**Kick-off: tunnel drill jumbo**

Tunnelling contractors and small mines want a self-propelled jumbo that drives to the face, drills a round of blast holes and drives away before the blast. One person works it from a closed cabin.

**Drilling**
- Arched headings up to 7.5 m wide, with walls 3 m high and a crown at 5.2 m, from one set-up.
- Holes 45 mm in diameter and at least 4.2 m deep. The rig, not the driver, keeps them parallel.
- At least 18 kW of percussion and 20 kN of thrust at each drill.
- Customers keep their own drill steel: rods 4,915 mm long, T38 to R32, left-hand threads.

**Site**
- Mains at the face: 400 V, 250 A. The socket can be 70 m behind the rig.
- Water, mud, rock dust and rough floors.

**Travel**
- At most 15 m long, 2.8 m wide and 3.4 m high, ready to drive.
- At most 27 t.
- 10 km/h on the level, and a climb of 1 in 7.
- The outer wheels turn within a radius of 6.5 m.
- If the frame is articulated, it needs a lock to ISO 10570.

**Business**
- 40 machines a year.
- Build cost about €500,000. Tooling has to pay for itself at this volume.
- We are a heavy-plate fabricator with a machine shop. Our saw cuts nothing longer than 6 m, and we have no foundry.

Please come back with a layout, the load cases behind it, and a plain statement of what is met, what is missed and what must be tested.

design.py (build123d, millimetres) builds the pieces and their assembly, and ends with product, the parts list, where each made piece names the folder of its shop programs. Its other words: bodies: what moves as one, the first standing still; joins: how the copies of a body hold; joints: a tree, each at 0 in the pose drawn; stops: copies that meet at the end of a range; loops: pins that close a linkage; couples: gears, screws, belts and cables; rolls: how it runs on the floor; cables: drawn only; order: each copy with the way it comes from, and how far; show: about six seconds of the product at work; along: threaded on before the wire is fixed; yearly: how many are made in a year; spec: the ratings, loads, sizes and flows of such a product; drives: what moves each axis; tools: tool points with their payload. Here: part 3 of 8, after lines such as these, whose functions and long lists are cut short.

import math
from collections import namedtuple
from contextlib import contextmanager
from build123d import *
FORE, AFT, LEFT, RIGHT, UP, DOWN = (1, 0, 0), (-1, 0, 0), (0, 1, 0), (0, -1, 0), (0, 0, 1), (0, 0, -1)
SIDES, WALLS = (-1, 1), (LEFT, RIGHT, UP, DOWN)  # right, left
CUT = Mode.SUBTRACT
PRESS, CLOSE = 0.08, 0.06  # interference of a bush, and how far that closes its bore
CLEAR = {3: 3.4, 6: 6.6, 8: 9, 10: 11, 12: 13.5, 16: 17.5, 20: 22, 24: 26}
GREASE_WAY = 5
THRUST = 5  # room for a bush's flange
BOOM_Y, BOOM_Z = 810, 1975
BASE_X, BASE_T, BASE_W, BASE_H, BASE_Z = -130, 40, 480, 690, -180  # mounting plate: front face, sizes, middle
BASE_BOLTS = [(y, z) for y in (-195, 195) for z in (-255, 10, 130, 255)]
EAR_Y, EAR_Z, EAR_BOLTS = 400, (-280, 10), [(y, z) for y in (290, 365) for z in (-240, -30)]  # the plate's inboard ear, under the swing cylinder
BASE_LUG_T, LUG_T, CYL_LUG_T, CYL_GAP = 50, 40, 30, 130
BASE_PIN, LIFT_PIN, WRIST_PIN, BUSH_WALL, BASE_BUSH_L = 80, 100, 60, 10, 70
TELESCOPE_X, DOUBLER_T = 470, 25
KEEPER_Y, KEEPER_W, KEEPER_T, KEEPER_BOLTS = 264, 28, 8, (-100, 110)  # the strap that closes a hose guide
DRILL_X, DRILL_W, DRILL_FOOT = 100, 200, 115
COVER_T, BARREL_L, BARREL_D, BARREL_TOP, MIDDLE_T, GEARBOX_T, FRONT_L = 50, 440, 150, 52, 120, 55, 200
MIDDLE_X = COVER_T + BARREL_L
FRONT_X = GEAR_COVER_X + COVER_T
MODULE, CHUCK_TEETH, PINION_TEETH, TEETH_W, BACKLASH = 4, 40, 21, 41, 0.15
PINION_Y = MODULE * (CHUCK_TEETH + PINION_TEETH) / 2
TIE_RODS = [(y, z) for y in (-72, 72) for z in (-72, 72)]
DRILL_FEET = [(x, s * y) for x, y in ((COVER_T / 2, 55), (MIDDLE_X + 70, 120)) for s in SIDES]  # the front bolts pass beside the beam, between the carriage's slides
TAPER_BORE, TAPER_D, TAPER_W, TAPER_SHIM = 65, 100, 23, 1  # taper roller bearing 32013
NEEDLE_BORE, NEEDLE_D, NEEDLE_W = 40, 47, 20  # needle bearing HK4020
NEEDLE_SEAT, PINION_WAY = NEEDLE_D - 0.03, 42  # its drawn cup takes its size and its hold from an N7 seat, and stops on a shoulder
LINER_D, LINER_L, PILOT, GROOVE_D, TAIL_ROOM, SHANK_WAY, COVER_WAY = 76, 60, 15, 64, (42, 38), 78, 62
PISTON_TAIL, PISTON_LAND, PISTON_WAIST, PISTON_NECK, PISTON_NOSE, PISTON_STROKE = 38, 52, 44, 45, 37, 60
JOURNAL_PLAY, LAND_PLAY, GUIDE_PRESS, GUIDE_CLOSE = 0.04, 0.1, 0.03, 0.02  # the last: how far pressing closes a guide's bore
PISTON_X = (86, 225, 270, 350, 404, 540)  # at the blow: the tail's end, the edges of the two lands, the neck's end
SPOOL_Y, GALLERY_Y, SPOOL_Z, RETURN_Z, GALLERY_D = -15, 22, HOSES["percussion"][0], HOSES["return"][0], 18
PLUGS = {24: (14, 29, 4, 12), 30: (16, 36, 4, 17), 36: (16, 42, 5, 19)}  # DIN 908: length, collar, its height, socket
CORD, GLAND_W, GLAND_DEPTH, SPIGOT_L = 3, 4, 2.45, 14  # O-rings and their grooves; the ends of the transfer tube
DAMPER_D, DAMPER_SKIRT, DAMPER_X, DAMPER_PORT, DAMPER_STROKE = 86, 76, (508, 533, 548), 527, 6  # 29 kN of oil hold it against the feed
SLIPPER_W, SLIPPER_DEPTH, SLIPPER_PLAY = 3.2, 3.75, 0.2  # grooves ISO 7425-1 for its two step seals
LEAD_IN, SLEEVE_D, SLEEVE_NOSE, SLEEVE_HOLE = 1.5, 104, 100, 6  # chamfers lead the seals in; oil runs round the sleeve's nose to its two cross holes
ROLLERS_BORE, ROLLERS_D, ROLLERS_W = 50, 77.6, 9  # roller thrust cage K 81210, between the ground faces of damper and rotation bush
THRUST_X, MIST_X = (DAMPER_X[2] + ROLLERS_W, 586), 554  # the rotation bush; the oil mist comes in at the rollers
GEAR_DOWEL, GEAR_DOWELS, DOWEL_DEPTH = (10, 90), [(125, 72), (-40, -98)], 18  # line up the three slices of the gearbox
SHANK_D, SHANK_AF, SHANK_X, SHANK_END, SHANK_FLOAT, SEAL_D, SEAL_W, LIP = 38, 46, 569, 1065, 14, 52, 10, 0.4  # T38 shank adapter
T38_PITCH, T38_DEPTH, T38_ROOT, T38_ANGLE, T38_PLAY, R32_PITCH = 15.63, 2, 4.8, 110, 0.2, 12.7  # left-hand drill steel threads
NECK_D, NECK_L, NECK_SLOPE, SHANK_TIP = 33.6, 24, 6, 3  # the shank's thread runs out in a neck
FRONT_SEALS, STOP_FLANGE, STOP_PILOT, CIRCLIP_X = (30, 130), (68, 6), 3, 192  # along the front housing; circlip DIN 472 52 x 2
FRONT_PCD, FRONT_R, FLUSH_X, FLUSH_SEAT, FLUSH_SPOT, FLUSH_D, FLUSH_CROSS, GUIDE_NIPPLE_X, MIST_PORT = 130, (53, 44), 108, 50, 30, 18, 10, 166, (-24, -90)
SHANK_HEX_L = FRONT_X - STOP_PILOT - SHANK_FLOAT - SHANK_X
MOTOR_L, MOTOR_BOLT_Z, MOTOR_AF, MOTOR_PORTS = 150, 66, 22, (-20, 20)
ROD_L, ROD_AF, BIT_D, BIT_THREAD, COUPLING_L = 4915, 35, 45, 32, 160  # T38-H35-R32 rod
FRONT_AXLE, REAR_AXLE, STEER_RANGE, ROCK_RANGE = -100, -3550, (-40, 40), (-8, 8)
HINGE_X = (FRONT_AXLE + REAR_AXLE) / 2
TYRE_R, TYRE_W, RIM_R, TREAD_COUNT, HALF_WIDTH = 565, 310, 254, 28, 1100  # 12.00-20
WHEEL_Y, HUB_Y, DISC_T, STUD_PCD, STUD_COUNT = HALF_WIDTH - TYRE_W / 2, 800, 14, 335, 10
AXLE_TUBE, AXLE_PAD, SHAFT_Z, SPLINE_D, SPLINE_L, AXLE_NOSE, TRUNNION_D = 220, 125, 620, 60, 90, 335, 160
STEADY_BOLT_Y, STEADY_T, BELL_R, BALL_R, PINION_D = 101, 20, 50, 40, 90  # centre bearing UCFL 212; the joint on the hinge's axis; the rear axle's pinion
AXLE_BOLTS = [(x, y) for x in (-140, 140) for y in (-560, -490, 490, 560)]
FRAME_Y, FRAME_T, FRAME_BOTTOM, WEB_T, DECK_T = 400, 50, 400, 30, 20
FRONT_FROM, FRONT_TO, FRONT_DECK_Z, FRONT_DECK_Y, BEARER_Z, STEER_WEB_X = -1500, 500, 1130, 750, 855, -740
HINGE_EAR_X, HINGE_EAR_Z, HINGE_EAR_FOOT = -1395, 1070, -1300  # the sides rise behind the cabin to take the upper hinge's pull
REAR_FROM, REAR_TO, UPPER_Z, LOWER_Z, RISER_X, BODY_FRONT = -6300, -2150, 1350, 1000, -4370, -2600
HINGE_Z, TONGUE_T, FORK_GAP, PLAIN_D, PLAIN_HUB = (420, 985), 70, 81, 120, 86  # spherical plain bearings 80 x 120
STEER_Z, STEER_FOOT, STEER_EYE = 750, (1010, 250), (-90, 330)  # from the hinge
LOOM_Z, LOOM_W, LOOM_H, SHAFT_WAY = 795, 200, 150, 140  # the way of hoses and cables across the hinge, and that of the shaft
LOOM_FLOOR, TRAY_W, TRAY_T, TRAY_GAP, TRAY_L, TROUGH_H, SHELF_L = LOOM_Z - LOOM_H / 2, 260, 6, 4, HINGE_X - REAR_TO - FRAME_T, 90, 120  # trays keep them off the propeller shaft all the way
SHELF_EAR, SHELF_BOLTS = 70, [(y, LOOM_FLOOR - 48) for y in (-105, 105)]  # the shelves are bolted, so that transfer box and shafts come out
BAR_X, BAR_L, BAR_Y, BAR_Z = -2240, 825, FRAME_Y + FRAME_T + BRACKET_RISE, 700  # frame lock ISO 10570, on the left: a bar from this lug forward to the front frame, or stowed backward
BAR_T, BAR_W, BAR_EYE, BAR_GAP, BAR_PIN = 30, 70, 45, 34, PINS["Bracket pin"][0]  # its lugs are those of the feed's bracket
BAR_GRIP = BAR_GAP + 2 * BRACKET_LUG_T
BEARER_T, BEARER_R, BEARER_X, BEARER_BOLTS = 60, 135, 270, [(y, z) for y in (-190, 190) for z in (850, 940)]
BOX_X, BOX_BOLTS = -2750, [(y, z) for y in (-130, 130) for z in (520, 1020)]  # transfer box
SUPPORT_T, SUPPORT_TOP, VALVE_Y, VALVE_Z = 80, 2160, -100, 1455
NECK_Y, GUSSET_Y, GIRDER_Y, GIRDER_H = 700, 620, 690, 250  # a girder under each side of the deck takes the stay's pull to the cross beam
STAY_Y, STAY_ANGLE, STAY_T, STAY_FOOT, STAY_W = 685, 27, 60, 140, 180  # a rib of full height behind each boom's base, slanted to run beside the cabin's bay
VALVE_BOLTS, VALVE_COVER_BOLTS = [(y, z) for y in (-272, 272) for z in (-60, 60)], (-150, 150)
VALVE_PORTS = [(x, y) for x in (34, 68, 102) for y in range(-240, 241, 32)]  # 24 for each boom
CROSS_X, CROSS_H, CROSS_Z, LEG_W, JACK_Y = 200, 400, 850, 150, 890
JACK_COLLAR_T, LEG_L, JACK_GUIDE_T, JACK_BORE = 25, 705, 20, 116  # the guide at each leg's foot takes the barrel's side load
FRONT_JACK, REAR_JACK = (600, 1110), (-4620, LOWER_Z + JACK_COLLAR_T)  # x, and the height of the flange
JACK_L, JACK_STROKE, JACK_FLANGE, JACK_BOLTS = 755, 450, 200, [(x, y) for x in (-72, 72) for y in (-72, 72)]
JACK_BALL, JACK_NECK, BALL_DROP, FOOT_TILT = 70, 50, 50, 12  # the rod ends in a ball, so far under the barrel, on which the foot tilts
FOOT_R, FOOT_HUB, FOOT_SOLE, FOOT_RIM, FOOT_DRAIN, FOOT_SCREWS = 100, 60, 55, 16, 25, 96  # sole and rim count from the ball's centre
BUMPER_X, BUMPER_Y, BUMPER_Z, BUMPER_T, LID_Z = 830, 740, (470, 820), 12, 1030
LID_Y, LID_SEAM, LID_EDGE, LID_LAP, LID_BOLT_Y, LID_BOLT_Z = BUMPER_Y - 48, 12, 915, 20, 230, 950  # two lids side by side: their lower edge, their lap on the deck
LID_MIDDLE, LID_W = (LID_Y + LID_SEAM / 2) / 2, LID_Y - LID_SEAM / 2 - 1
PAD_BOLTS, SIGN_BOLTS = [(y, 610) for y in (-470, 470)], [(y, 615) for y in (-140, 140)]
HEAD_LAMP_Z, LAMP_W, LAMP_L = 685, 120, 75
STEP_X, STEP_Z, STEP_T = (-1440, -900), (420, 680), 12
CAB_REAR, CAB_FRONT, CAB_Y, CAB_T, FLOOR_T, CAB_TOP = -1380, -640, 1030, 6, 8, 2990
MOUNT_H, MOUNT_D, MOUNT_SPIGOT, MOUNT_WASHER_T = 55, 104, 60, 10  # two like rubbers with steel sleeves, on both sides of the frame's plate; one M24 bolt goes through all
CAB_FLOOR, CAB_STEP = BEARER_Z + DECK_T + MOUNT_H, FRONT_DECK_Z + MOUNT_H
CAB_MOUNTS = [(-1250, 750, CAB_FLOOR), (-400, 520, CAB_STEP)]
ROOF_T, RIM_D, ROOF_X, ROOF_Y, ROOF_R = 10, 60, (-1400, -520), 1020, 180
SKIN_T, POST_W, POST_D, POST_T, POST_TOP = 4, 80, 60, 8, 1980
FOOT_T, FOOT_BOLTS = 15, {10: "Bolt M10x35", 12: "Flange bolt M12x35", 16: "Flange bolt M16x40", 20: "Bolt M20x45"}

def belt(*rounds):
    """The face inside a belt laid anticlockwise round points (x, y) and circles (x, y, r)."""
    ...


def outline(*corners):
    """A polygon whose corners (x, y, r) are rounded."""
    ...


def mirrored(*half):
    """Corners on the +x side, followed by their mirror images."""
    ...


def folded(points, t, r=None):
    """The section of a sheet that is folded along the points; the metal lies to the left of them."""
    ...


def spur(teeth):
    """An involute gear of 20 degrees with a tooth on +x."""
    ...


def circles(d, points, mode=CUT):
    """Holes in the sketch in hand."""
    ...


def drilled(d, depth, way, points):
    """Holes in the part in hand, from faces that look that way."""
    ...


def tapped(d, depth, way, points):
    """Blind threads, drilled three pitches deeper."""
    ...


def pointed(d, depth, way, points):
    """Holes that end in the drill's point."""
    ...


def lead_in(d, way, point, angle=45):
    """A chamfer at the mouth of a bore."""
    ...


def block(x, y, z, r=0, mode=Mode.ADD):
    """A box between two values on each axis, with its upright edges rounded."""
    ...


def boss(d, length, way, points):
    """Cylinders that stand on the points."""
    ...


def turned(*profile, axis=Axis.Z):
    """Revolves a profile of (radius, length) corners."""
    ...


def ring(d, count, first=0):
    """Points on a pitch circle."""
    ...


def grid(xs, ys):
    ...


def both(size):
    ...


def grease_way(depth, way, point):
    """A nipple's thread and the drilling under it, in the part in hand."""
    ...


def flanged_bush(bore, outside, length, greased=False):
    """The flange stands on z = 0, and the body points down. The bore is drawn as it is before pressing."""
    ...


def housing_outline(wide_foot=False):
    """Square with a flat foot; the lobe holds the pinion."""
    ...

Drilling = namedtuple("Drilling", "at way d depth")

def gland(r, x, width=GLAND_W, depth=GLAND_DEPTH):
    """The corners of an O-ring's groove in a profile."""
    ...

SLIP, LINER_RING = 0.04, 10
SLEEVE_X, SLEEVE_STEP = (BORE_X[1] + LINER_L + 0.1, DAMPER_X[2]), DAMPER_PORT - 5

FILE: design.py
SLEEVE_RINGS = ((SLEEVE_D, SLEEVE_STEP - 10), (SLEEVE_NOSE, SLEEVE_X[1] - 6))
DAMPER_RINGS = ((DAMPER_SKIRT, DAMPER_X[0] + 6), (DAMPER_D, DAMPER_X[2] - 7))


def make_damper_sleeve():
    """The damper's hardened cylinder. It also holds the front seal and centres the drill's cylinder, and its whole front face bears on the housing."""
    (rear, front), way, skirt, collar = SLEEVE_X, PISTON_NECK / 2 + 0.2, DAMPER_SKIRT / 2, DAMPER_D / 2
    pilot, body, nose = ((d - SLIP) / 2 for d in (LINER_D, SLEEVE_D, SLEEVE_NOSE))
    back, floor = MIDDLE_X + 0.2, DAMPER_X[0] - DAMPER_STROKE
    with BuildPart() as p:
        turned((way, rear), (pilot - 1, rear), (pilot, rear + 1), (pilot, back), (body - 1, back), (body, back + 1), *gland(body, SLEEVE_RINGS[0][1]), (body, SLEEVE_STEP), (nose, SLEEVE_STEP),
               *gland(nose, SLEEVE_RINGS[1][1]), (nose, front - 0.5), (nose - 0.5, front), (collar + 0.8, front), (collar, front - 3), (collar, SLEEVE_STEP + 1),
               (skirt + 0.8, SLEEVE_STEP + 1), (skirt, SLEEVE_STEP - 2), (skirt, floor), (way, floor), axis=Axis.X)
        for k in SIDES:
            drilled(SLEEVE_HOLE, nose - skirt, (0, k, 0), [(DAMPER_PORT, k * nose, 0)])
    return p.part


def make_damper_piston():
    """Its front face is the rear race of the thrust rollers."""
    (skirt, collar), (rear, middle, front), room = ((d - 0.05) / 2 for d, _ in DAMPER_RINGS), DAMPER_X, PISTON_NECK / 2 + 1
    grooves = [gland(r, x, SLIPPER_W, SLIPPER_DEPTH) for r, (_, x) in zip((skirt, collar), DAMPER_RINGS)]
    with BuildPart() as p:
        turned((room, rear), (skirt - 1, rear), (skirt, rear + 1), *grooves[0], (skirt, middle), (collar, middle), *grooves[1], (collar, front), (room, front), axis=Axis.X)
    return p.part


def slipper(bore):
    r, floor, w = bore / 2, (bore - 0.05) / 2 - SLIPPER_DEPTH, (SLIPPER_W - SLIPPER_PLAY) / 2
    with BuildPart() as p:
        turned((floor + 1, -w), (r - 0.4, -w), (r + LIP, 0), (r - 0.4, w), (floor + 1, w), (floor, w / 2), (floor, -w / 2), axis=Axis.X)
    return p.part


def make_skirt_seal():
    return slipper(DAMPER_SKIRT)


def make_collar_seal():
    return slipper(DAMPER_D)


def make_thrust_rollers():
    with BuildPart() as p:
        turned(*grid([ROLLERS_BORE / 2], (0.02, ROLLERS_W - 0.02)), *grid([ROLLERS_D / 2], (ROLLERS_W - 0.02, 0.02)), axis=Axis.X)
    return p.part


def make_rotation_bush():
    """Takes the feed's thrust from the shank, on whose corners it is centred. Its rear face is the front race of the thrust rollers."""
    (rear, front), r, way, cup = THRUST_X, SHANK_WAY / 2 - 0.5, SHANK_D / 2 + 0.5, round(SHANK_AF / math.sqrt(3) + 0.15, 1)
    with BuildPart() as p:
        turned((way + 3.5, rear), (r, rear), (r, front - 1), (r - 1, front), (cup + 1, front), (cup, front - 1), (cup, SHANK_X), (way, SHANK_X), (way, rear + 3.5), axis=Axis.X)
    return p.part


def make_impact_piston():
    radii = [(d - (LAND_PLAY if d == PISTON_LAND else JOURNAL_PLAY)) / 2 for d in (PISTON_TAIL, PISTON_LAND, PISTON_WAIST, PISTON_LAND, PISTON_NECK, PISTON_NOSE)]
    steps = [(r, x) for r, a, b in zip(radii, PISTON_X, (*PISTON_X[1:], SHANK_X)) for x in (a, b)]
    (tail, rear), (neck, shoulder), (nose, _) = steps[0], steps[-3], steps[-1]
    with BuildPart() as p:
        turned((0, rear), (tail - 1, rear), (tail, rear + 3), *steps[1:-3], (neck, shoulder), (nose, shoulder + 8), (nose, SHANK_X - 1), (nose - 1, SHANK_X), (0, SHANK_X), axis=Axis.X)
    return p.part


def middle_housing_bored():
    with BuildPart() as p:
        with BuildSketch(Plane.YZ):
            add(housing_outline(wide_foot=True))
            circles(CLEAR[16], TIE_RODS)
            Circle(SHANK_WAY / 2, mode=CUT)
            circles(PINION_WAY, [(PINION_Y, 0)])
        extrude(amount=MIDDLE_T)
        drilled(NEEDLE_SEAT, NEEDLE_W, FORE, [(MIDDLE_T, PINION_Y, 0)])
        drilled(NEEDLE_D, 8, AFT, [(0, PINION_Y, 0)])  # centres the motor
        drilled(SLEEVE_D, MIDDLE_LEADS[1][1], AFT, [(0, 0, 0)])
        drilled(SLEEVE_NOSE, SLEEVE_X[1] - MIDDLE_X, AFT, [(0, 0, 0)])
        drilled(TAPER_D, TAPER_W, FORE, [(MIDDLE_T, 0, 0)])
        drilled(TAPER_D - 14, TAPER_W + 2, FORE, [(MIDDLE_T, 0, 0)])
        drilled(GEAR_DOWEL[0], DOWEL_DEPTH, FORE, [(MIDDLE_T, y, z) for y, z in GEAR_DOWELS])
        tapped(12, 24, AFT, [(0, PINION_Y, z) for z in both(MOTOR_BOLT_Z)])
        tapped(16, 22, DOWN, [(x - MIDDLE_X, y, -DRILL_FOOT) for x, y in DRILL_FEET[2:]])
        for at, way, d, depth in MIDDLE_THREADS:
            drilled(d, depth, way, [at])
            pointed(d - 1.5, depth + 4, way, [at])
        for at, way, d, depth in MIDDLE_WAYS:
            pointed(d, depth, way, [at])
    return p.part


def make_middle_housing():
    with BuildPart() as p:
        add(middle_housing_bored())
        for d, x in MIDDLE_LEADS:
            lead_in(d, AFT, (x, 0, 0), 30)
        lead_in(GALLERY_D, AFT, MIDDLE_WAYS[0].at)
    return p.part


def make_mist_plug():
    with BuildPart() as p:
        boss(10, 10, DOWN, [(0, 0, 0)])
        with BuildSketch():
            RegularPolygon(2.5, 6, major_radius=False)
        extrude(amount=-4, mode=CUT)
    return p.part


MIDDLE_THREADS = [Drilling((DAMPER_PORT - MIDDLE_X, GALLERY_Y, DRILL_W / 2), UP, 24, 12), Drilling((0, *MIST_PORT), AFT, 20, 14), Drilling((MIST_X - MIDDLE_X, MIST_PORT[0], -DRILL_FOOT), DOWN, 10, 13)]
MIDDLE_WAYS = [Drilling((0, GALLERY_Y, SPOOL_Z), AFT, GALLERY_D, SPIGOT_L + 4), Drilling((0, GALLERY_Y, SPOOL_Z), AFT, 10, DAMPER_PORT - MIDDLE_X),
               Drilling((DAMPER_PORT - MIDDLE_X, GALLERY_Y, DRILL_W / 2), UP, 8, 60), Drilling((0, *MIST_PORT), AFT, 11, MIST_X - MIDDLE_X + 5),
               Drilling(MIDDLE_THREADS[2].at, DOWN, 8, DRILL_FOOT - 22)]  # oil to the damper; mist to the thrust rollers, and on through the gears
MIDDLE_LEADS = ((SLEEVE_D, 0), (SLEEVE_NOSE, DAMPER_PORT + 6 - MIDDLE_X))


def make_gear_housing():
    with BuildPart() as p:
        with BuildSketch(Plane.YZ):
            add(housing_outline())
            circles(CLEAR[16], TIE_RODS)
            Circle(MODULE * (CHUCK_TEETH / 2 + 1) + 3, mode=CUT)
            circles(MODULE * (PINION_TEETH + 2) + 6, [(PINION_Y, 0)])
            circles(GEAR_DOWEL[0], GEAR_DOWELS)
        extrude(amount=GEARBOX_T)
    return p.part


def make_gear_cover():
    with BuildPart() as p:
        with BuildSketch(Plane.YZ):
            add(housing_outline())
            circles(16, TIE_RODS)
            Circle(COVER_WAY / 2, mode=CUT)
        extrude(amount=COVER_T)
        drilled(TAPER_D, TAPER_W + TAPER_SHIM, AFT, [(0, 0, 0)])
        drilled(TAPER_D - 14, TAPER_W + 3, AFT, [(0, 0, 0)])
        drilled(NEEDLE_SEAT, NEEDLE_W + 2, AFT, [(0, PINION_Y, 0)])
        drilled(GEAR_DOWEL[0], DOWEL_DEPTH, AFT, [(0, y, z) for y, z in GEAR_DOWELS])
        drilled(STOP_FLANGE[0], STOP_PILOT, FORE, [(COVER_T, 0, 0)])
        tapped(12, 28, FORE, [(COVER_T, y, z) for y, z in ring(FRONT_PCD, 4)])
        drilled(9, DRILL_W / 2, RIGHT, [(COVER_T - 12, -DRILL_W / 2, -20)])  # lets out the oil mist, and water from a worn seal
    return p.part


def make_bearing_shim():
    """Chosen to leave the chuck 0.05 of end play."""
    return bearing_ring(TAPER_D - 14, TAPER_D - 0.6, TAPER_SHIM)


FRONT_TURN = -45  # the front housing stands with its water port up and to the left
FLUSH_WAY = Vector(UP).rotate(Axis.X, FRONT_TURN)


def make_front_housing():
    """The flushing room lies between the two seals. The stop ring's flange centres it on the gear cover."""
    seat, (rear, front), (flange, sunk), (body, nose) = SEAL_D / 2, FRONT_SEALS, STOP_FLANGE, FRONT_R
    with BuildPart() as p:
        turned((flange / 2 + 0.5, 0), (79, 0), (80, 1), (80, 18), (78, 20), (body, 20), (body, 125), (nose, 150), (nose, FRONT_L - 4), (40, FRONT_L), (seat, FRONT_L),
               *gland(seat, CIRCLIP_X + 1.075, 2.15, -1.5)[::-1], (seat, front), (22, front), (22, rear), (seat, rear), (seat, sunk + 0.1), (flange / 2, sunk + 0.1), (flange / 2, 0.5), axis=Axis.X)
        drilled(CLEAR[12], 20, FORE, [(20, y, z) for y, z in ring(FRONT_PCD, 4, -FRONT_TURN)])
        drilled(FLUSH_SPOT, body - FLUSH_SEAT, UP, [(FLUSH_X, 0, body)])
        drilled(20, FLUSH_SEAT, UP, [(FLUSH_X, 0, FLUSH_SEAT)])
        grease_way(nose, UP, (GUIDE_NIPPLE_X, 0, nose))
    return p.part


def make_stop_ring():
    """Takes the shank's shoulder when the drill is drawn back."""
    r, bore, (flange, t), length = (SEAL_D - 0.03) / 2, SHANK_D / 2 + 0.05, STOP_FLANGE, FRONT_SEALS[0] - SEAL_W - 0.5
    pilot = (flange - 0.03) / 2
    with BuildPart() as p:
        turned((bore, -STOP_PILOT), (pilot - 0.5, -STOP_PILOT), (pilot, 0.5 - STOP_PILOT), (pilot, t), (r, t), (r, length - 1.5), (r - 0.5, length), (bore, length), axis=Axis.X)
    return p.part


def make_shank_guide():
    """A groove takes the grease round to its cross hole."""
    r, bore, start = (SEAL_D + PRESS / 2) / 2, SHANK_D / 2 + 0.08, FRONT_SEALS[1] + SEAL_W + 0.5
    length, middle = CIRCLIP_X - start, GUIDE_NIPPLE_X - start
    with BuildPart() as p:
        turned((bore, 0), (r - 0.5, 0), (r, 1.5), *gland(r, middle, 8, 1.5), (r, length), (bore, length), axis=Axis.X)
        drilled(GREASE_WAY, r, UP, [(middle, 0, r)])
    return p.part


def make_circlip():
    with BuildPart() as p:
        with BuildSketch():
            Circle(27.5)
            with Locations((0, -1)):
                Circle(23.7, mode=CUT)
            circles(7.4, [(x, -23) for x in both(6.3)], Mode.ADD)
            circles(2.5, [(x, -22.4) for x in both(6.3)])
            Rectangle(7.6, 55, align=(Align.CENTER, Align.MAX), mode=CUT)
            Circle(27.5, mode=Mode.INTERSECT)
        extrude(amount=2)
    return p.part


def cup_seal(bore, outside):
    """Its lips look along +x, and are drawn into shaft and seat."""
    a, b = bore / 2, outside / 2
    with BuildPart() as p:
        turned((a, 0), (b, 0), (b, SEAL_W / 2), (b + LIP, SEAL_W), (b - 1.5, SEAL_W), ((a + b) / 2, 4), (a + 1.5, SEAL_W), (a - LIP, SEAL_W), (a, SEAL_W / 2), axis=Axis.X)
    return p.part


def make_cup_seal():
    return cup_seal(SHANK_D, SEAL_D)


def make_rear_piston_seal():
    return cup_seal(PISTON_TAIL - JOURNAL_PLAY, PISTON_TAIL + 10)


def make_front_piston_seal():
    return cup_seal(PISTON_NECK - JOURNAL_PLAY, PISTON_NECK + 10)


def make_chuck():
    seat, shoulder, end = (TAPER_BORE + 0.03) / 2, GEARBOX_T / 2, GEARBOX_T / 2 + TAPER_W
    with BuildPart() as p:
        turned((0, -end), (seat - 1, -end), (seat, 1 - end), (seat, -shoulder), (39, -shoulder), (39, shoulder), (seat, shoulder), (seat, end - 1), (seat - 1, end), (0, end))
        with BuildSketch():
            add(spur(CHUCK_TEETH))
        extrude(amount=TEETH_W / 2, both=True)
        with BuildSketch():
            RegularPolygon(SHANK_AF / 2 + 0.1, 6, major_radius=False)
        extrude(amount=end, both=True, mode=CUT)
    return p.part


def make_pinion():
    seat, shoulder = (NEEDLE_BORE - 0.02) / 2, GEARBOX_T / 2 - 0.3
    rear, front = -GEARBOX_T / 2 - 85, GEARBOX_T / 2 + NEEDLE_W
    with BuildPart() as p:
        turned((0, rear), (seat - 1, rear), (seat, rear + 1), (seat, -shoulder), (28, -shoulder), (28, shoulder), (seat, shoulder), (seat, front - 1), (seat - 1, front), (0, front))
        with BuildSketch():
            add(spur(PINION_TEETH))
        extrude(amount=TEETH_W / 2, both=True)
        drilled(MOTOR_AF + 0.2, 36, DOWN, [(0, 0, rear)])
        with BuildSketch(Plane.XY.offset(rear)):
            RegularPolygon(MOTOR_AF / 2 + 0.1, 6, major_radius=False)
        extrude(amount=30, mode=CUT)
    return p.part


def t38_turns(play=0):
    """The groove of a T38 thread from an end face at z = 0 downward; with play, the ridge that runs in it."""
    root, rise, slope = SHANK_D / 2 - T38_DEPTH + play, T38_DEPTH + 0.5, math.tan(math.radians(T38_ANGLE / 2))
    with BuildPart() as turn:
        with BuildLine() as path:
            Helix(T38_PITCH, T38_PITCH, root, lefthand=True)
        with BuildSketch(Plane.XZ):
            add(outline((root, -T38_ROOT / 2), (root + rise, -T38_ROOT / 2 - rise * slope), (root + rise, T38_ROOT / 2 + rise * slope), (root, T38_ROOT / 2)))
        sweep(path=path.line, is_frenet=True)
    return [Pos(0, 0, -k * T38_PITCH) * turn.part for k in range(7)]


def make_shank():
    length, r, neck = SHANK_END - SHANK_X, SHANK_D / 2, SHANK_END - SHANK_X - COUPLING_L / 2 - NECK_SLOPE
    turns = t38_turns()
    with BuildPart() as p:
        turned((0, neck), (NECK_D / 2, neck), (r, neck + NECK_SLOPE), (r, length - SHANK_TIP), (r - SHANK_TIP, length), (0, length))
        for turn in turns:
            add(Pos(0, 0, length) * turn, mode=CUT)
        turned((0, 0), (r, 0), (r, neck - NECK_L - NECK_SLOPE), (NECK_D / 2, neck - NECK_L), (NECK_D / 2, neck), (0, neck))
        with BuildSketch():
            RegularPolygon(SHANK_AF / 2, 6, major_radius=False)
        extrude(amount=SHANK_HEX_L)
        drilled(FLUSH_D, SHANK_END - FRONT_X - FLUSH_X + 8, UP, [(0, 0, length)])
        drilled(FLUSH_CROSS, SHANK_D, LEFT, [(0, r, FRONT_X + FLUSH_X - SHANK_X)])
    return p.part


def bearing_ring(bore, outside, width):
    with BuildPart() as p:
        with BuildSketch():
            Circle(outside / 2)
            Circle(bore / 2, mode=CUT)
        extrude(amount=width)
    return p.part


def make_taper_cone():
    with BuildPart() as p:
        turned((TAPER_BORE / 2, 0), (41.95, 0), (41.95, 1), (45.95, TAPER_W - 5), (45.95, TAPER_W), (TAPER_BORE / 2, TAPER_W))
    return p.part


def make_taper_cup():
    with BuildPart() as p:
        turned((42, 0), (TAPER_D / 2, 0), (TAPER_D / 2, TAPER_W - 5), (46, TAPER_W - 5), (42, 1))
    return p.part


def make_needle_bearing():
    return bearing_ring(NEEDLE_BORE, NEEDLE_D, NEEDLE_W)

def make_orbital_motor():
    """Its flange lies on x = 0, its shaft points to +x, and its ports are at the back."""
    with BuildPart() as p:
        with BuildSketch(Plane.YZ):
            add(belt((0, -MOTOR_BOLT_Z, 16), (0, 0, 45), (0, MOTOR_BOLT_Z, 16), (0, 0, 45)))
            circles(CLEAR[12], [(0, z) for z in both(MOTOR_BOLT_Z)])
        extrude(amount=-16)
        turned((0, -MOTOR_L), (40, -MOTOR_L), (45, 5 - MOTOR_L), (45, -110), (42, -108), (42, -80), (45, -78), (45, 0), (NEEDLE_D / 2 - 0.03, 0), (NEEDLE_D / 2 - 0.03, 6), (0, 6), axis=Axis.X)
        drilled(20, 14, AFT, [(-MOTOR_L, 0, z) for z in MOTOR_PORTS])
        drilled(32.1, 76, FORE, [(6, 0, 0)])
        drilled(60.2, 30.2, FORE, [(-69.9, 0, 0)])
    return p.part


def make_orbital_shaft():
    with BuildPart() as p:
        turned((0, -100), (30, -100), (30, -70), (16, -70), (16, 30), (0, 30))
        with BuildSketch(Plane.XY.offset(30)):
            RegularPolygon(MOTOR_AF / 2, 6, major_radius=False)
        extrude(amount=33)
    return p.part


def make_accumulator():
    with BuildPart() as p:
        turned((7, -10), (12, -10), (12, 0), (20, 0), (20, 12), (51, 16), (55, 20), (55, 38), (50, 42), (44, 60, 20), (10, 64), (10, 72), (0, 72), (0, 12), (7, 12))
    return p.part


def plug(d):
    length, collar, height, socket = PLUGS[d]
    with BuildPart() as p:
        turned((0, -length), (d / 2, -length), (d / 2, 0), (collar / 2, 0), (collar / 2, height), (0, height))
        with BuildSketch(Plane.XY.offset(height)):
            RegularPolygon(socket / 2, 6, major_radius=False)
        extrude(amount=-8, mode=CUT)
    return p.part


def make_side_plug():
    return plug(24)


def make_rear_plug():
    return plug(30)


def make_front_plug():
    return plug(36)


def make_coupling():
    """Its origin is where shank and rod meet."""
    r, half, turns = SHANK_D / 2, COUPLING_L / 2, t38_turns(T38_PLAY)
    with BuildPart() as p:
        add(turns)
        Cylinder(r + 2, half - 2, align=(Align.CENTER, Align.CENTER, Align.MAX), mode=Mode.INTERSECT)
        turned((r + T38_PLAY, -half), (25, -half), (27.5, 6 - half), (27.5, half - 6), (25, half), (r, half), (r, 0), (r + T38_PLAY, 0))
    return p.part


def make_drill_rod():
    with BuildPart() as p:
        with BuildSketch(Plane.YZ.offset(110)):
            RegularPolygon(ROD_AF / 2, 6, major_radius=False)
        extrude(amount=ROD_L - 200)
        boss(SHANK_D, 110, FORE, [(0, 0, 0)])
        boss(BIT_THREAD, 90, FORE, [(ROD_L - 90, 0, 0)])
        drilled(9.5, ROD_L, FORE, [(ROD_L, 0, 0)])
    return p.part


def make_drill_bit():
    """Its origin is the bottom of its thread."""
    r = BIT_D / 2
    with BuildPart() as p:
        turned((BIT_THREAD / 2, -40), (20, -40), (20, 35), (r, 56), (r - 6, 64), (3, 65), (3, 0), (BIT_THREAD / 2, 0), axis=Axis.X)
        with Locations(*[(60, y, z) for y, z in ring(34, 6)], *[(64, y, z) for y, z in ring(18, 3, 30)]):
            Sphere(5)  # carbide buttons
    return p.part


def make_side_rod():
    with BuildPart() as p:
        boss(16, 720, DOWN, [(0, 0, 0)])
    return p.part


# ---------------------------------------------------------------- wheels and drive line
def make_tyre():
    r, w = TYRE_R, TYRE_W / 2
    with BuildPart() as p:
        turned((RIM_R, 40 - w), (RIM_R + 40, 40 - w), (RIM_R + 130, -w, 150), (r - 70, -w, 200), (r, 25 - w, 30), (r, w - 25, 30), (r - 70, w, 200), (RIM_R + 130, w, 150), (RIM_R + 40, w - 40), (RIM_R, w - 40))
        for s in SIDES:
            with BuildSketch(Plane.XY.offset(s * 25)):
                with PolarLocations(r, TREAD_COUNT, (1 + s) * 90 / TREAD_COUNT):
                    Rectangle(56, 38)
            extrude(amount=s * w, mode=CUT)
            with BuildSketch(Plane.XY.offset(s * (w - 26))):
                with PolarLocations(r - 30, TREAD_COUNT, (1 + s) * 90 / TREAD_COUNT):
                    Rectangle(110, 38)
            extrude(amount=s * 30, mode=CUT)
    return p.part


def make_wheel_rim():
    """8.5-20 rim; its disc lies on z = 0 and looks outboard."""
    w = TYRE_W / 2 - 40
    with BuildPart() as p:
        turned((140, 0), (RIM_R - 10, 0), (RIM_R - 10, -w - 12), (RIM_R + 36, -w - 12), (RIM_R + 36, -w), (RIM_R, -w), (RIM_R, w), (RIM_R + 36, w),
               (RIM_R + 36, w + 14, 6), (RIM_R - 10, w + 14, 12), (RIM_R - 10, 50), (RIM_R - 45, DISC_T), (140, DISC_T))
        drilled(CLEAR[20], DISC_T, UP, [(x, y, DISC_T) for x, y in ring(STUD_PCD, STUD_COUNT)])
    return p.part


def make_wheel_hub():
    """Planetary hub with its half shaft; the wheel lies on z = 0."""
    back = HUB_Y - WHEEL_Y + 0.1
    with BuildPart() as p:
        turned((0, back - 130), (75, back - 130), (75, back - 100.2), (60, back - 100.2), (60, back), (160, back), (160, -35), (200, -35), (200, 0), (139.8, 0), (139.8, 125), (120, 150), (0, 150))
        drilled(20, 35, UP, [(x, y, 0) for x, y in ring(STUD_PCD, STUD_COUNT)])
    return p.part


def spline(plane, play=0, mode=Mode.ADD):
    with BuildSketch(plane) as section:
        RegularPolygon((SPLINE_D + play) / 2, 6)
    extrude(section.sketch, amount=-SPLINE_L, mode=mode)


def axle_housing(way):
    """What both axles share; the pinion looks that way along x."""
    rise, r = SHAFT_Z - TYRE_R, AXLE_TUBE / 2
    half = [(0, HUB_Y - 131), (76, HUB_Y - 131), (76, HUB_Y - 100), (60.05, HUB_Y - 100), (60.05, HUB_Y), (165, HUB_Y), (165, 660), (r, 620), (r, 300), (185, 190)]
    with BuildPart() as p:
        turned(*half, *[(a, -b) for a, b in half[::-1]], axis=Axis.Y)
        boss(220, BEARER_X - THRUST, (way, 0, 0), [(0, 0, rise)])
        boss(TRUNNION_D - 0.15, AXLE_NOSE, (way, 0, 0), [(0, 0, rise)])
    return p.part


def make_front_axle():
    with BuildPart() as p:
        add(axle_housing(-1))
        spline(Plane((-AXLE_NOSE, 0, SHAFT_Z - TYRE_R), LEFT, AFT), 0.1, CUT)
        for s in SIDES:
            block(both(175), (s * 455, s * 595), (60, AXLE_PAD), 15)
        tapped(24, 45, UP, [(x, y, AXLE_PAD) for x, y in AXLE_BOLTS])
    return p.part


def make_rear_axle():
    with BuildPart() as p:
        add(axle_housing(1))
        drilled(PINION_D + 0.1, SPLINE_L + 10, FORE, [(AXLE_NOSE, 0, SHAFT_Z - TYRE_R)])
        drilled(PINION_D + 20.1, 20.2, FORE, [(AXLE_NOSE - SPLINE_L - 9.9, 0, SHAFT_Z - TYRE_R)])
        boss(220, BEARER_X - THRUST, AFT, [(0, 0, SHAFT_Z - TYRE_R)])
        boss(TRUNNION_D - 0.15, AXLE_NOSE, AFT, [(0, 0, SHAFT_Z - TYRE_R)])
    return p.part


def make_axle_pinion():
    """The rear axle rocks about it."""
    r, back = PINION_D / 2, -SPLINE_L - 10
    with BuildPart() as p:
        turned((0, 0), (r, 0), (r, back), (r + 10, back), (r + 10, back - 20), (0, back - 20), axis=Axis.X)
        spline(Plane((0, 0, 0), LEFT, FORE), 0.1, CUT)
    return p.part


def make_axle_bearer():
    with BuildPart() as p:
        with BuildSketch(Plane.YZ):
            add(belt((0, 0, BEARER_R), (250, 190), (250, 370), (-250, 370), (-250, 190)))
            Circle(TRUNNION_D / 2 + BUSH_WALL, mode=CUT)
            circles(24, [(y, z - SHAFT_Z) for y, z in BEARER_BOLTS])
        extrude(amount=BEARER_T / 2, both=True)
        grease_way(BEARER_R, DOWN, (0, 0, -BEARER_R))
    return p.part


def make_trunnion_bush():
    return flanged_bush(TRUNNION_D, TRUNNION_D + 2 * BUSH_WALL, BEARER_T, True)


def make_transfer_box():
    """With the drive motor on its front face; its back lies on x = 0."""
    with BuildPart() as p:
        with BuildSketch(Plane.YZ):
            with Locations((0, 770 - SHAFT_Z)):
                RectangleRounded(340, 620, 60)
        extrude(amount=250)
        boss(200, 200, FORE, [(250, 0, 320)])
        block((450, 500), both(80), (240, 400), 15)
        boss(130, 80, AFT, [(0, 0, 0)])
        spline(Plane((250, 0, 0), UP, FORE), 0.1, CUT)
        tapped(20, 45, AFT, [(0, y, z - SHAFT_Z) for y, z in BOX_BOLTS])
        tapped(12, 22, AFT, [(-80, y, z) for y, z in ring(100, 4, 45)])
    return p.part


def universal_joint(x):
    boss(36, 100, LEFT, [(x, -50, 0)])
    boss(36, 100, UP, [(x, 0, -50)])
    boss(92, 24, FORE, [(x - 44, 0, 0), (x + 20, 0, 0)])


def make_rear_shaft():
    """From its flange on x = 0 back to the axle's spline."""
    length = BOX_X - 80 - REAR_AXLE - AXLE_NOSE + SPLINE_L
    with BuildPart() as p:
        turned((0, 0), (65, 0), (65, -14), (34, -14), (34, SPLINE_L + 5 - length), (SPLINE_D / 2 + 2, SPLINE_L - length), (0, SPLINE_L - length), axis=Axis.X)
        spline(Plane((-length, 0, 0), LEFT, AFT))
        for x in (-115, SPLINE_L + 60 - length):
            universal_joint(x)
        drilled(CLEAR[12], 14, FORE, [(0, y, z) for y, z in ring(100, 4, 45)])
    return p.part


def shaft_tube(start, length):
    """From a journal at start to a sliding spline, with a universal joint before that, in the part in hand."""
    turned((0, start), (28, start), (42, start + 35), (42, length - SPLINE_L - 15), (SPLINE_D / 2 + 2, length - SPLINE_L), (0, length - SPLINE_L), axis=Axis.X)
    spline(Plane((length, 0, 0), LEFT, FORE))
    universal_joint(length - SPLINE_L - 70)


def make_front_shaft():
    """The bell of the constant-velocity joint lies on the hinge's axis. The centre bearing steadies it, and beyond that the shaft has two universal joints."""
    wall = FRONT_FROM - HINGE_X
    with BuildPart() as p:
        Sphere(BELL_R)
        split(bisect_by=Plane.YZ.offset(-16))
        boss(SPLINE_D, wall + 100, FORE, [(0, 0, 0)])
        Sphere(BALL_R + 0.05, mode=CUT)
        shaft_tube(wall + 60, FRONT_AXLE - AXLE_NOSE + SPLINE_L - HINGE_X)
        universal_joint(wall + 150)
        with BuildSketch(Plane.YZ.offset(wall)):
            add(belt((-STEADY_BOLT_Y, 0, 24), (0, 0, 72), (STEADY_BOLT_Y, 0, 24), (0, 0, 72)))
            circles(CLEAR[20], [(y, 0) for y in both(STEADY_BOLT_Y)])
        extrude(amount=-STEADY_T)
        boss(130, 50, AFT, [(wall, 0, 0)])
    return p.part


def make_centre_shaft():
    with BuildPart() as p:
        Sphere(BALL_R)
        boss(32, 80, FORE, [(0, 0, 0)])
        shaft_tube(75, HINGE_X - BOX_X - 250 + SPLINE_L)
    return p.part


# ---------------------------------------------------------------- front frame
def make_front_side():
    seat = TYRE_R + AXLE_PAD + LUG_T
    with BuildPart() as p:
        with BuildSketch(Plane.XZ):
            add(outline((FRONT_FROM, FRAME_BOTTOM), (FRONT_AXLE - 330, FRAME_BOTTOM, 60), (FRONT_AXLE - 230, seat, 20), (FRONT_AXLE + 230, seat, 20), (FRONT_AXLE + 330, FRAME_BOTTOM + 40, 60),
                        (FRONT_TO, FRAME_BOTTOM + 80), (FRONT_TO, FRONT_DECK_Z - DECK_T), (-480, FRONT_DECK_Z - DECK_T), (-700, BEARER_Z, 40),
                        (HINGE_EAR_FOOT, BEARER_Z, 60), (HINGE_EAR_X, CAB_FLOOR - 15, 30), (HINGE_EAR_X, HINGE_EAR_Z, 30), (FRONT_FROM, HINGE_EAR_Z)))
        extrude(amount=FRAME_T / 2, both=True)
    return p.part


def make_axle_seat():
    with BuildPart() as p:
        with BuildSketch():
            with Locations((0, (FRAME_Y + 610) / 2)):
                RectangleRounded(380, 610 - FRAME_Y, 25)
            circles(CLEAR[24], [(x, y) for x, y in AXLE_BOLTS if y > 0])
        extrude(amount=LUG_T)
    return p.part


def loom_way():
    """The hole for the propeller shaft, and apart from it the window for the hoses, in the sketch in hand."""
    circles(SHAFT_WAY, [(0, SHAFT_Z)])
    with Locations((0, LOOM_Z)):
        RectangleRounded(LOOM_W, LOOM_H, 25, mode=CUT)


def make_hose_tray():
    """One on each bulkhead at the hinge; their round ends overlap at every steering angle."""
    with BuildPart() as p:
        with BuildSketch():
            add(belt((-TRAY_L, 0, TRAY_W / 2), (0, -TRAY_W / 2), (0, TRAY_W / 2)))
        extrude(amount=-TRAY_T)
    return p.part


def make_hose_trough():
    """Between the front bulkhead and the steering web; the hoses' slack for steering lies in it."""
    w, low = LOOM_W / 2 + TRAY_T + 5, LOOM_FLOOR - TRAY_T
    with BuildPart() as p:
        with BuildSketch(Plane.YZ):
            add(folded([(-w, low + TROUGH_H), (-w, low), (w, low), (w, low + TROUGH_H)], TRAY_T))
        extrude(amount=STEER_WEB_X - FRONT_FROM - FRAME_T)
    return p.part


def make_hose_shelf():
    """Covers the shaft where the hoses rise from the outer windows. Its back lies on x = 0."""
    with BuildPart() as p:
        with BuildSketch(Plane.XZ):
            add(folded([(SHELF_L, LOOM_FLOOR), (0, LOOM_FLOOR), (0, LOOM_FLOOR - SHELF_EAR)], TRAY_T))
        extrude(amount=TRAY_W / 2, both=True)
        fillet(p.edges().filter_by(Axis.Z).group_by(Axis.X)[-1], 40)
        drilled(SHAFT_WAY, TRAY_T, AFT, [(0, 0, SHAFT_Z)])
        drilled(CLEAR[8], TRAY_T, AFT, [(0, y, z) for y, z in SHELF_BOLTS])
    return p.part


def make_lock_bar():
    """Bears twice the steering's force."""
    with BuildPart() as p:
        with BuildSketch():
            Rectangle(BAR_L, BAR_W)
            circles(2 * BAR_EYE, [(x, 0) for x in both(BAR_L / 2)], Mode.ADD)
            circles(BAR_PIN + 3, [(x, 0) for x in both(BAR_L / 2)])
        extrude(amount=BAR_T / 2, both=True)
    return p.part


def make_lock_pin():
    """Rests on its collar."""
    r, end = (BAR_PIN - 0.2) / 2, -BAR_GRIP - 25
    with BuildPart() as p:
        turned((0, end), (r - 4, end), (r, end + 8), (r, 0), (r + 8, 0), (r + 8, 6), (10, 8), (10, 16), (18, 18), (18, 22), (5, 22), (5, 24), (0, 24))
    return p.part


def make_front_bulkhead():
    with BuildPart() as p:
        with BuildSketch(Plane.YZ):
            add(outline(*mirrored((FRAME_Y, FRAME_BOTTOM - 30, 10), (FRAME_Y, HINGE_EAR_Z))))
            loom_way()
            circles(20, [(y, SHAFT_Z) for y in both(STEADY_BOLT_Y)])
            with Locations(*[(s * 255, STEER_Z) for s in SIDES]):
                RectangleRounded(245, 170, 40, mode=CUT)
        extrude(amount=FRAME_T)
    return p.part


def make_steering_web():
    with BuildPart() as p:
        with BuildSketch(Plane.YZ):
            add(outline(*mirrored((FRAME_Y, FRAME_BOTTOM), (FRAME_Y, BEARER_Z + 50, 10))))
            loom_way()
            circles(8, SHELF_BOLTS)
        extrude(amount=WEB_T)
    return p.part


def make_hinge_tongue():
    root = FRONT_FROM - HINGE_X
    with BuildPart() as p:
        with BuildSketch():
            add(belt((0, 0, 125), (root, -380), (root, 380)))
            Circle(PLAIN_D / 2, mode=CUT)
        extrude(amount=TONGUE_T / 2, both=True)
    return p.part


def make_hinge_fork():
    root = REAR_TO + FRAME_T - HINGE_X
    with BuildPart() as p:
        with BuildSketch():
            add(belt((0, 0, 125), (root, 340), (root, -340)))
            Circle(BASE_PIN / 2, mode=CUT)
        extrude(amount=LUG_T / 2, both=True)
    return p.part


def make_plain_bearing_outer():
    with BuildPart() as p:
        Cylinder(PLAIN_D / 2, 55)
        Sphere(52.55, mode=CUT)
    return p.part


def make_plain_bearing_inner():
    with BuildPart() as p:
        Sphere(52.5)
        Cylinder(60, 60, mode=Mode.INTERSECT)
        Cylinder(PLAIN_HUB / 2, FORK_GAP)
        Cylinder(BASE_PIN / 2, FORK_GAP, mode=CUT)
    return p.part


def make_thrust_washer():
    """Takes the weight that one frame puts on the other."""
    return bearing_ring(PLAIN_HUB + 1, 190, THRUST)


def steering_lug(reach):
    with BuildPart() as p:
        with BuildSketch():
            add(belt((0, 0, 52), (reach, -100), (reach, 100)))
            Circle(25, mode=CUT)
        extrude(amount=CYL_LUG_T / 2, both=True)
    return p.part


def make_front_steering_lug():
    return steering_lug(STEER_WEB_X - HINGE_X - STEER_FOOT[0])


def make_rear_steering_lug():
    return steering_lug(HINGE_X + STEER_EYE[0] - REAR_TO - FRAME_T)


def make_front_deck():
    with BuildPart() as p:
        with BuildSketch():
            add(outline((-480, -FRONT_DECK_Y, 20), (FRONT_TO, -FRONT_DECK_Y), (FRONT_TO, FRONT_DECK_Y), (-480, FRONT_DECK_Y, 20)))
            circles(MOUNT_SPIGOT, [(CAB_MOUNTS[1][0], s * CAB_MOUNTS[1][1]) for s in SIDES])
            with Locations((-70, 0)):
                RectangleRounded(160, 500, 50, mode=CUT)  # hose way
        extrude(amount=-DECK_T)
    return p.part


def make_cab_bearer():
    with BuildPart() as p:
        with BuildSketch():
            with Locations((sum(STEP_X) / 2 + 20, 0)):
                RectangleRounded(STEP_X[1] - STEP_X[0] + 40, 2 * HALF_WIDTH - 20, 20)
            circles(MOUNT_SPIGOT, [(CAB_MOUNTS[0][0], s * CAB_MOUNTS[0][1]) for s in SIDES])
            with Locations((STEP_X[0], 0)):
                RectangleRounded(2 * (HINGE_EAR_FOOT + 20 - STEP_X[0]), 2 * (FRAME_Y + FRAME_T + 20), 15, mode=CUT)  # round the sides' ears
            with Locations((-1000, 0)):
                RectangleRounded(120, 300, 40, mode=CUT)  # hose way
        extrude(amount=DECK_T)
    return p.part


def make_step_hanger():
    with BuildPart() as p:
        with BuildSketch(Plane.YZ):
            add(outline((760, BEARER_Z), (800, 330, 40), (1040, 330, 40), (1040, BEARER_Z)))
        extrude(amount=STEP_T / 2, both=True)
    return p.part


def make_step_tread():
    with BuildPart() as p:
        with BuildSketch(Plane.YZ):
            add(folded([(120, -55), (120, 0), (-120, 0), (-120, -55)], SKIN_T))
        extrude(amount=(STEP_X[1] - STEP_X[0]) / 2 - STEP_T - 20, both=True)
        drilled(24, SKIN_T, UP, [(x, y, 0) for x, y in grid(range(-180, 181, 60), (-60, 0, 60))])
    return p.part


def make_boom_support():
    with BuildPart() as p:
        with BuildSketch(Plane.YZ):
            add(outline(*mirrored((NECK_Y, FRONT_DECK_Z), (NECK_Y, 1335, 80), (1065, 1420, 40), (1065, SUPPORT_TOP, 25), (550, SUPPORT_TOP, 25), (400, 1800, 100))))
            circles(130, [(s * 130, 1670) for s in SIDES])  # pilot hoses
        extrude(amount=-SUPPORT_T)
        tapped(24, 45, FORE, [(0, s * (BOOM_Y - y), BOOM_Z + BASE_Z + z) for s in SIDES for y, z in BASE_BOLTS + EAR_BOLTS])
        tapped(12, 24, FORE, [(0, VALVE_Y + y, VALVE_Z + z) for y, z in VALVE_BOLTS])
    return p.part


def make_support_gusset():
    with BuildPart() as p:
        with BuildSketch(Plane.XZ):
            add(outline((0, 0), (520, 0), (520, 25), (130, 70, 160), (25, 290), (0, 290)))
        extrude(amount=LUG_T / 2, both=True)
    return p.part


def make_support_stay():
    """Its square edge stands slanted on the support, and leaves a vee for the weld."""
    top = SUPPORT_TOP - FRONT_DECK_Z - 20
    with BuildPart() as p:
        with BuildSketch(Plane.XZ):
            add(outline((0, 0), (STAY_FOOT, 0), (STAY_FOOT, 105, 100), (STAY_W, 200, 100), (STAY_W, 450, 200), (STAY_T, top, 30), (0, top)))
        extrude(amount=STAY_T / 2, both=True)
    return p.part


def make_deck_girder():
    with BuildPart() as p:
        with BuildSketch(Plane.XZ):
            add(outline((-470, 0), (-470, -110, 40), (-300, -GIRDER_H, 100), (0, -GIRDER_H, 100), (FRONT_TO, -150), (FRONT_TO, 0)))
        extrude(amount=WEB_T / 2, both=True)
    return p.part


def make_support_rib():
    """Stands over a frame side, and takes the booms' moment into it; its nose runs out softly."""
    with BuildPart() as p:
        with BuildSketch(Plane.XZ):
            add(outline((0, 0), (620, 0), (620, 25), (100, 170, 350), (15, 370), (0, 370)))
            circles(64, [(230, 65)])  # hose of the jack
        extrude(amount=FRAME_T / 2, both=True)
    return p.part


def make_valve_bank():
    """Its back lies on x = 0."""
    with BuildPart() as p:
        block((0, FOOT_T), both(288), both(85))
        block((FOOT_T, 120), both(255), both(60))
        boss(26, 25, UP, [(x, y, 60) for x, y in VALVE_PORTS])
        drilled(CLEAR[12], FOOT_T, FORE, [(FOOT_T, y, z) for y, z in VALVE_BOLTS])
        tapped(8, 16, FORE, [(120, y, 0) for y in VALVE_COVER_BOLTS])
    return p.part


def make_valve_cover():
    with BuildPart() as p:
        with BuildSketch():
            add(folded([(10, -295), (120 + SKIN_T, -295), (120 + SKIN_T, 295), (10, 295)], SKIN_T))
        extrude(amount=105, both=True)
        drilled(CLEAR[8], SKIN_T, FORE, [(120 + SKIN_T, y, 0) for y in VALVE_COVER_BOLTS])
    return p.part


def hollow_section(plane, w, h, wall, length):
    with BuildPart() as p:
        with BuildSketch(plane):
            RectangleRounded(w, h, 2 * wall)
            RectangleRounded(w - 2 * wall, h - 2 * wall, wall, mode=CUT)
        extrude(amount=length)
    return p.part


def make_cross_beam():
    return hollow_section(Plane.ZX, CROSS_H, CROSS_X, 16, 2 * JACK_Y - LEG_W)


def make_jack_leg():
    return hollow_section(Plane.XY, LEG_W, LEG_W, 10, LEG_L)


def make_jack_collar():
    with BuildPart() as p:
        with BuildSketch():
            RectangleRounded(JACK_FLANGE, JACK_FLANGE, 20)
            Circle(JACK_BORE / 2, mode=CUT)
            circles(16, JACK_BOLTS)
        extrude(amount=-JACK_COLLAR_T)
    return p.part


def make_jack_guide():
    with BuildPart() as p:
        with BuildSketch():
            RectangleRounded(LEG_W + 10, LEG_W + 10, 25)
            Circle(JACK_BORE / 2, mode=CUT)
        extrude(amount=-JACK_GUIDE_T)
    return p.part


def make_collar_rib():
    """On the outer side of a front leg, round the collar's edge."""
    edge = (JACK_FLANGE - LEG_W) / 2
    with BuildPart() as p:
        with BuildSketch(Plane.YZ):
            add(outline((0, -JACK_COLLAR_T), (0, -190), (15, -190), (70, -JACK_COLLAR_T, 20), (70, 0, 6), (edge, 0), (edge, -JACK_COLLAR_T)))
        extrude(amount=STEP_T / 2, both=True)
    return p.part


def make_leg_brace():
    """From a rear leg to the wheel well."""
    with BuildPart() as p:
        with BuildSketch(Plane.XZ):
            add(outline((REAR_JACK[0] + LEG_W / 2, FRAME_BOTTOM), (RISER_X, FRAME_BOTTOM), (RISER_X, LOWER_Z - DECK_T), (REAR_JACK[0] + LEG_W / 2, LOWER_Z - DECK_T)))
        extrude(amount=STEP_T / 2, both=True)
    return p.part


def make_jack_barrel():
    """Hangs from its flange, on z = 0."""
    with BuildPart() as p:
        block(both(JACK_FLANGE / 2), both(JACK_FLANGE / 2), (0, DECK_T), 20)
        turned((0, 0), (57.5, 0), (57.5, 4 - JACK_L), (53, -JACK_L), (40.05, -JACK_L), (40.05, -100 - JACK_STROKE), (50, -100 - JACK_STROKE), (50, -40), (0, -40))
        block(both(35), both(35), (DECK_T, DECK_T + 25), 5)  # lock valve
        drilled(CLEAR[16], DECK_T, UP, [(x, y, DECK_T) for x, y in JACK_BOLTS])
    return p.part


def make_jack_rod():
    centre = -JACK_L - BALL_DROP
    with BuildPart() as p:
        turned((0, centre), (JACK_NECK / 2, centre), (JACK_NECK / 2, -JACK_L - 10, 8), (40, -JACK_L - 4), (40, -100), (49.95, -100), (49.95, -40), (0, -40))
        with Locations((0, 0, centre)):
            Sphere(JACK_BALL / 2 - 0.05)
    return p.part


def make_jack_foot():
    """Drawn about the centre of its socket."""
    r = JACK_BALL / 2
    with BuildPart() as p:
        turned((FOOT_DRAIN / 2, -FOOT_SOLE), (FOOT_R - 6, -FOOT_SOLE), (FOOT_R, 6 - FOOT_SOLE), (FOOT_R, 26 - FOOT_SOLE), (FOOT_HUB + 4, -12), (FOOT_HUB, FOOT_RIM), (r, FOOT_RIM), (r, 0), (FOOT_DRAIN / 2, 0))
        Sphere(r, mode=CUT)
        tapped(8, 16, UP, [(x, y, FOOT_RIM) for x, y in ring(FOOT_SCREWS, 4, 45)])
    return p.part


def make_foot_keeper():
    """One half of the ring that keeps the foot on the ball."""
    with BuildPart() as p:
        with BuildSketch():
            Circle(FOOT_HUB + 2)
            Circle(JACK_BALL / 2 - 3, mode=CUT)
            circles(CLEAR[8], ring(FOOT_SCREWS, 4, 45))
            split(bisect_by=Plane.YZ.offset(0.5))
        extrude(amount=KEEPER_T)
    return p.part


def make_bumper():
    back = FRONT_TO + CROSS_X
    with BuildPart() as p:
        with BuildSketch(Plane.XY.offset(BUMPER_Z[0])):
            add(folded([(back, -BUMPER_Y), (BUMPER_X, -BUMPER_Y), (BUMPER_X, BUMPER_Y), (back, BUMPER_Y)], BUMPER_T, 3 * BUMPER_T))
        extrude(amount=BUMPER_Z[1] - BUMPER_Z[0])
        drilled(8, BUMPER_T, FORE, [(BUMPER_X, y, z) for y, z in PAD_BOLTS + SIGN_BOLTS])
    return p.part


def make_bumper_lid():
    """Bolted to the wall in front; its back lies on the deck's edge."""
    corner, rest = Vector(BUMPER_X, LID_Z), Vector(FRONT_TO, FRONT_DECK_Z + 6.5)
    with BuildPart() as p:
        with BuildSketch(Plane.XZ):
            add(folded([(BUMPER_X, LID_EDGE), corner, rest + (rest - corner).normalized() * LID_LAP], CAB_T, 3 * CAB_T))
        extrude(amount=LID_W / 2, both=True)
        drilled(CLEAR[8], CAB_T, FORE, [(BUMPER_X, y, LID_BOLT_Z) for y in both(LID_BOLT_Y)])
    return p.part


def make_lid_wall():
    """Stands on the bumper, with two vent slots."""
    with BuildPart() as p:
        with BuildSketch(Plane.YZ.offset(BUMPER_X - CAB_T)):
            add(outline(*mirrored((LID_Y, BUMPER_Z[1]), (LID_Y, LID_BOLT_Z + 40))))
            with Locations(*[(s * 255, BUMPER_Z[1] + 30) for s in SIDES]):
                SlotOverall(450, 16, mode=CUT)
            circles(8, [(s * LID_MIDDLE + y, LID_BOLT_Z) for s, y in grid(SIDES, both(LID_BOLT_Y))])
        extrude(amount=-CAB_T)
    return p.part


def make_lid_end():
    back, top = FRONT_TO + CROSS_X, CROSS_Z + CROSS_H / 2
    with BuildPart() as p:
        with BuildSketch(Plane.XZ):
            add(outline((back + 1, BUMPER_Z[1] + 1), (BUMPER_X, BUMPER_Z[1] + 1), (BUMPER_X, LID_Z, 24), (FRONT_TO + 2, FRONT_DECK_Z), (FRONT_TO + 2, top + 1), (back + 1, top + 1, 30)))
        extrude(amount=CAB_T / 2, both=True)
    return p.part


def make_bumper_pad():
    with BuildPart() as p:
        with BuildSketch(Plane.YZ):
            add(outline(*mirrored((530, 525, 15), (585, 692, 15))))
            circles(CLEAR[8], PAD_BOLTS + SIGN_BOLTS)
        extrude(amount=ROOF_T)
    return p.part


def make_number_plate():
    with BuildPart() as p:
        with BuildSketch(Plane.YZ):
            with Locations((0, SIGN_BOLTS[0][1])):
                RectangleRounded(335, 115, 10)
            circles(CLEAR[8], SIGN_BOLTS)
        extrude(amount=2)
    return p.part


def make_lamp_pad():
    with BuildPart() as p:
        with BuildSketch(Plane.YZ):
            RectangleRounded(110, 170, 15)
            Circle(5, mode=CUT)
        extrude(amount=DOUBLER_T)
    return p.part


def make_work_lamp():
    with BuildPart() as p:
        block(both(LAMP_W / 2), both(LAMP_W / 2), (0, LAMP_L), 18)
        drilled(96, 10, UP, [(0, 0, LAMP_L)])
        boss(10, 12, DOWN, [(0, 0, 0)])
    return p.part


def make_lamp_lens():
    with BuildPart() as p:
        turned((0, LAMP_L - 10), (48, LAMP_L - 10), (48, LAMP_L), (30, LAMP_L + 6), (0, LAMP_L + 7))
    return p.part


FENDER = [(600, 285), (280, 650), (-280, 650), (-600, 285)]


def make_fender():
    with BuildPart() as p:
        with BuildSketch(Plane.XZ):
            add(folded(FENDER, CAB_T, 5 * CAB_T))
        extrude(amount=(HALF_WIDTH - 10 - FRONT_DECK_Y - CAB_T) / 2, both=True)
    return p.part


def make_fender_wall():
    with BuildPart() as p:
        with BuildSketch(Plane.XZ):
            add(outline(FENDER[0], (*FENDER[1], 6 * CAB_T), (*FENDER[2], 6 * CAB_T), FENDER[3]))
        extrude(amount=CAB_T / 2, both=True)
    return p.part
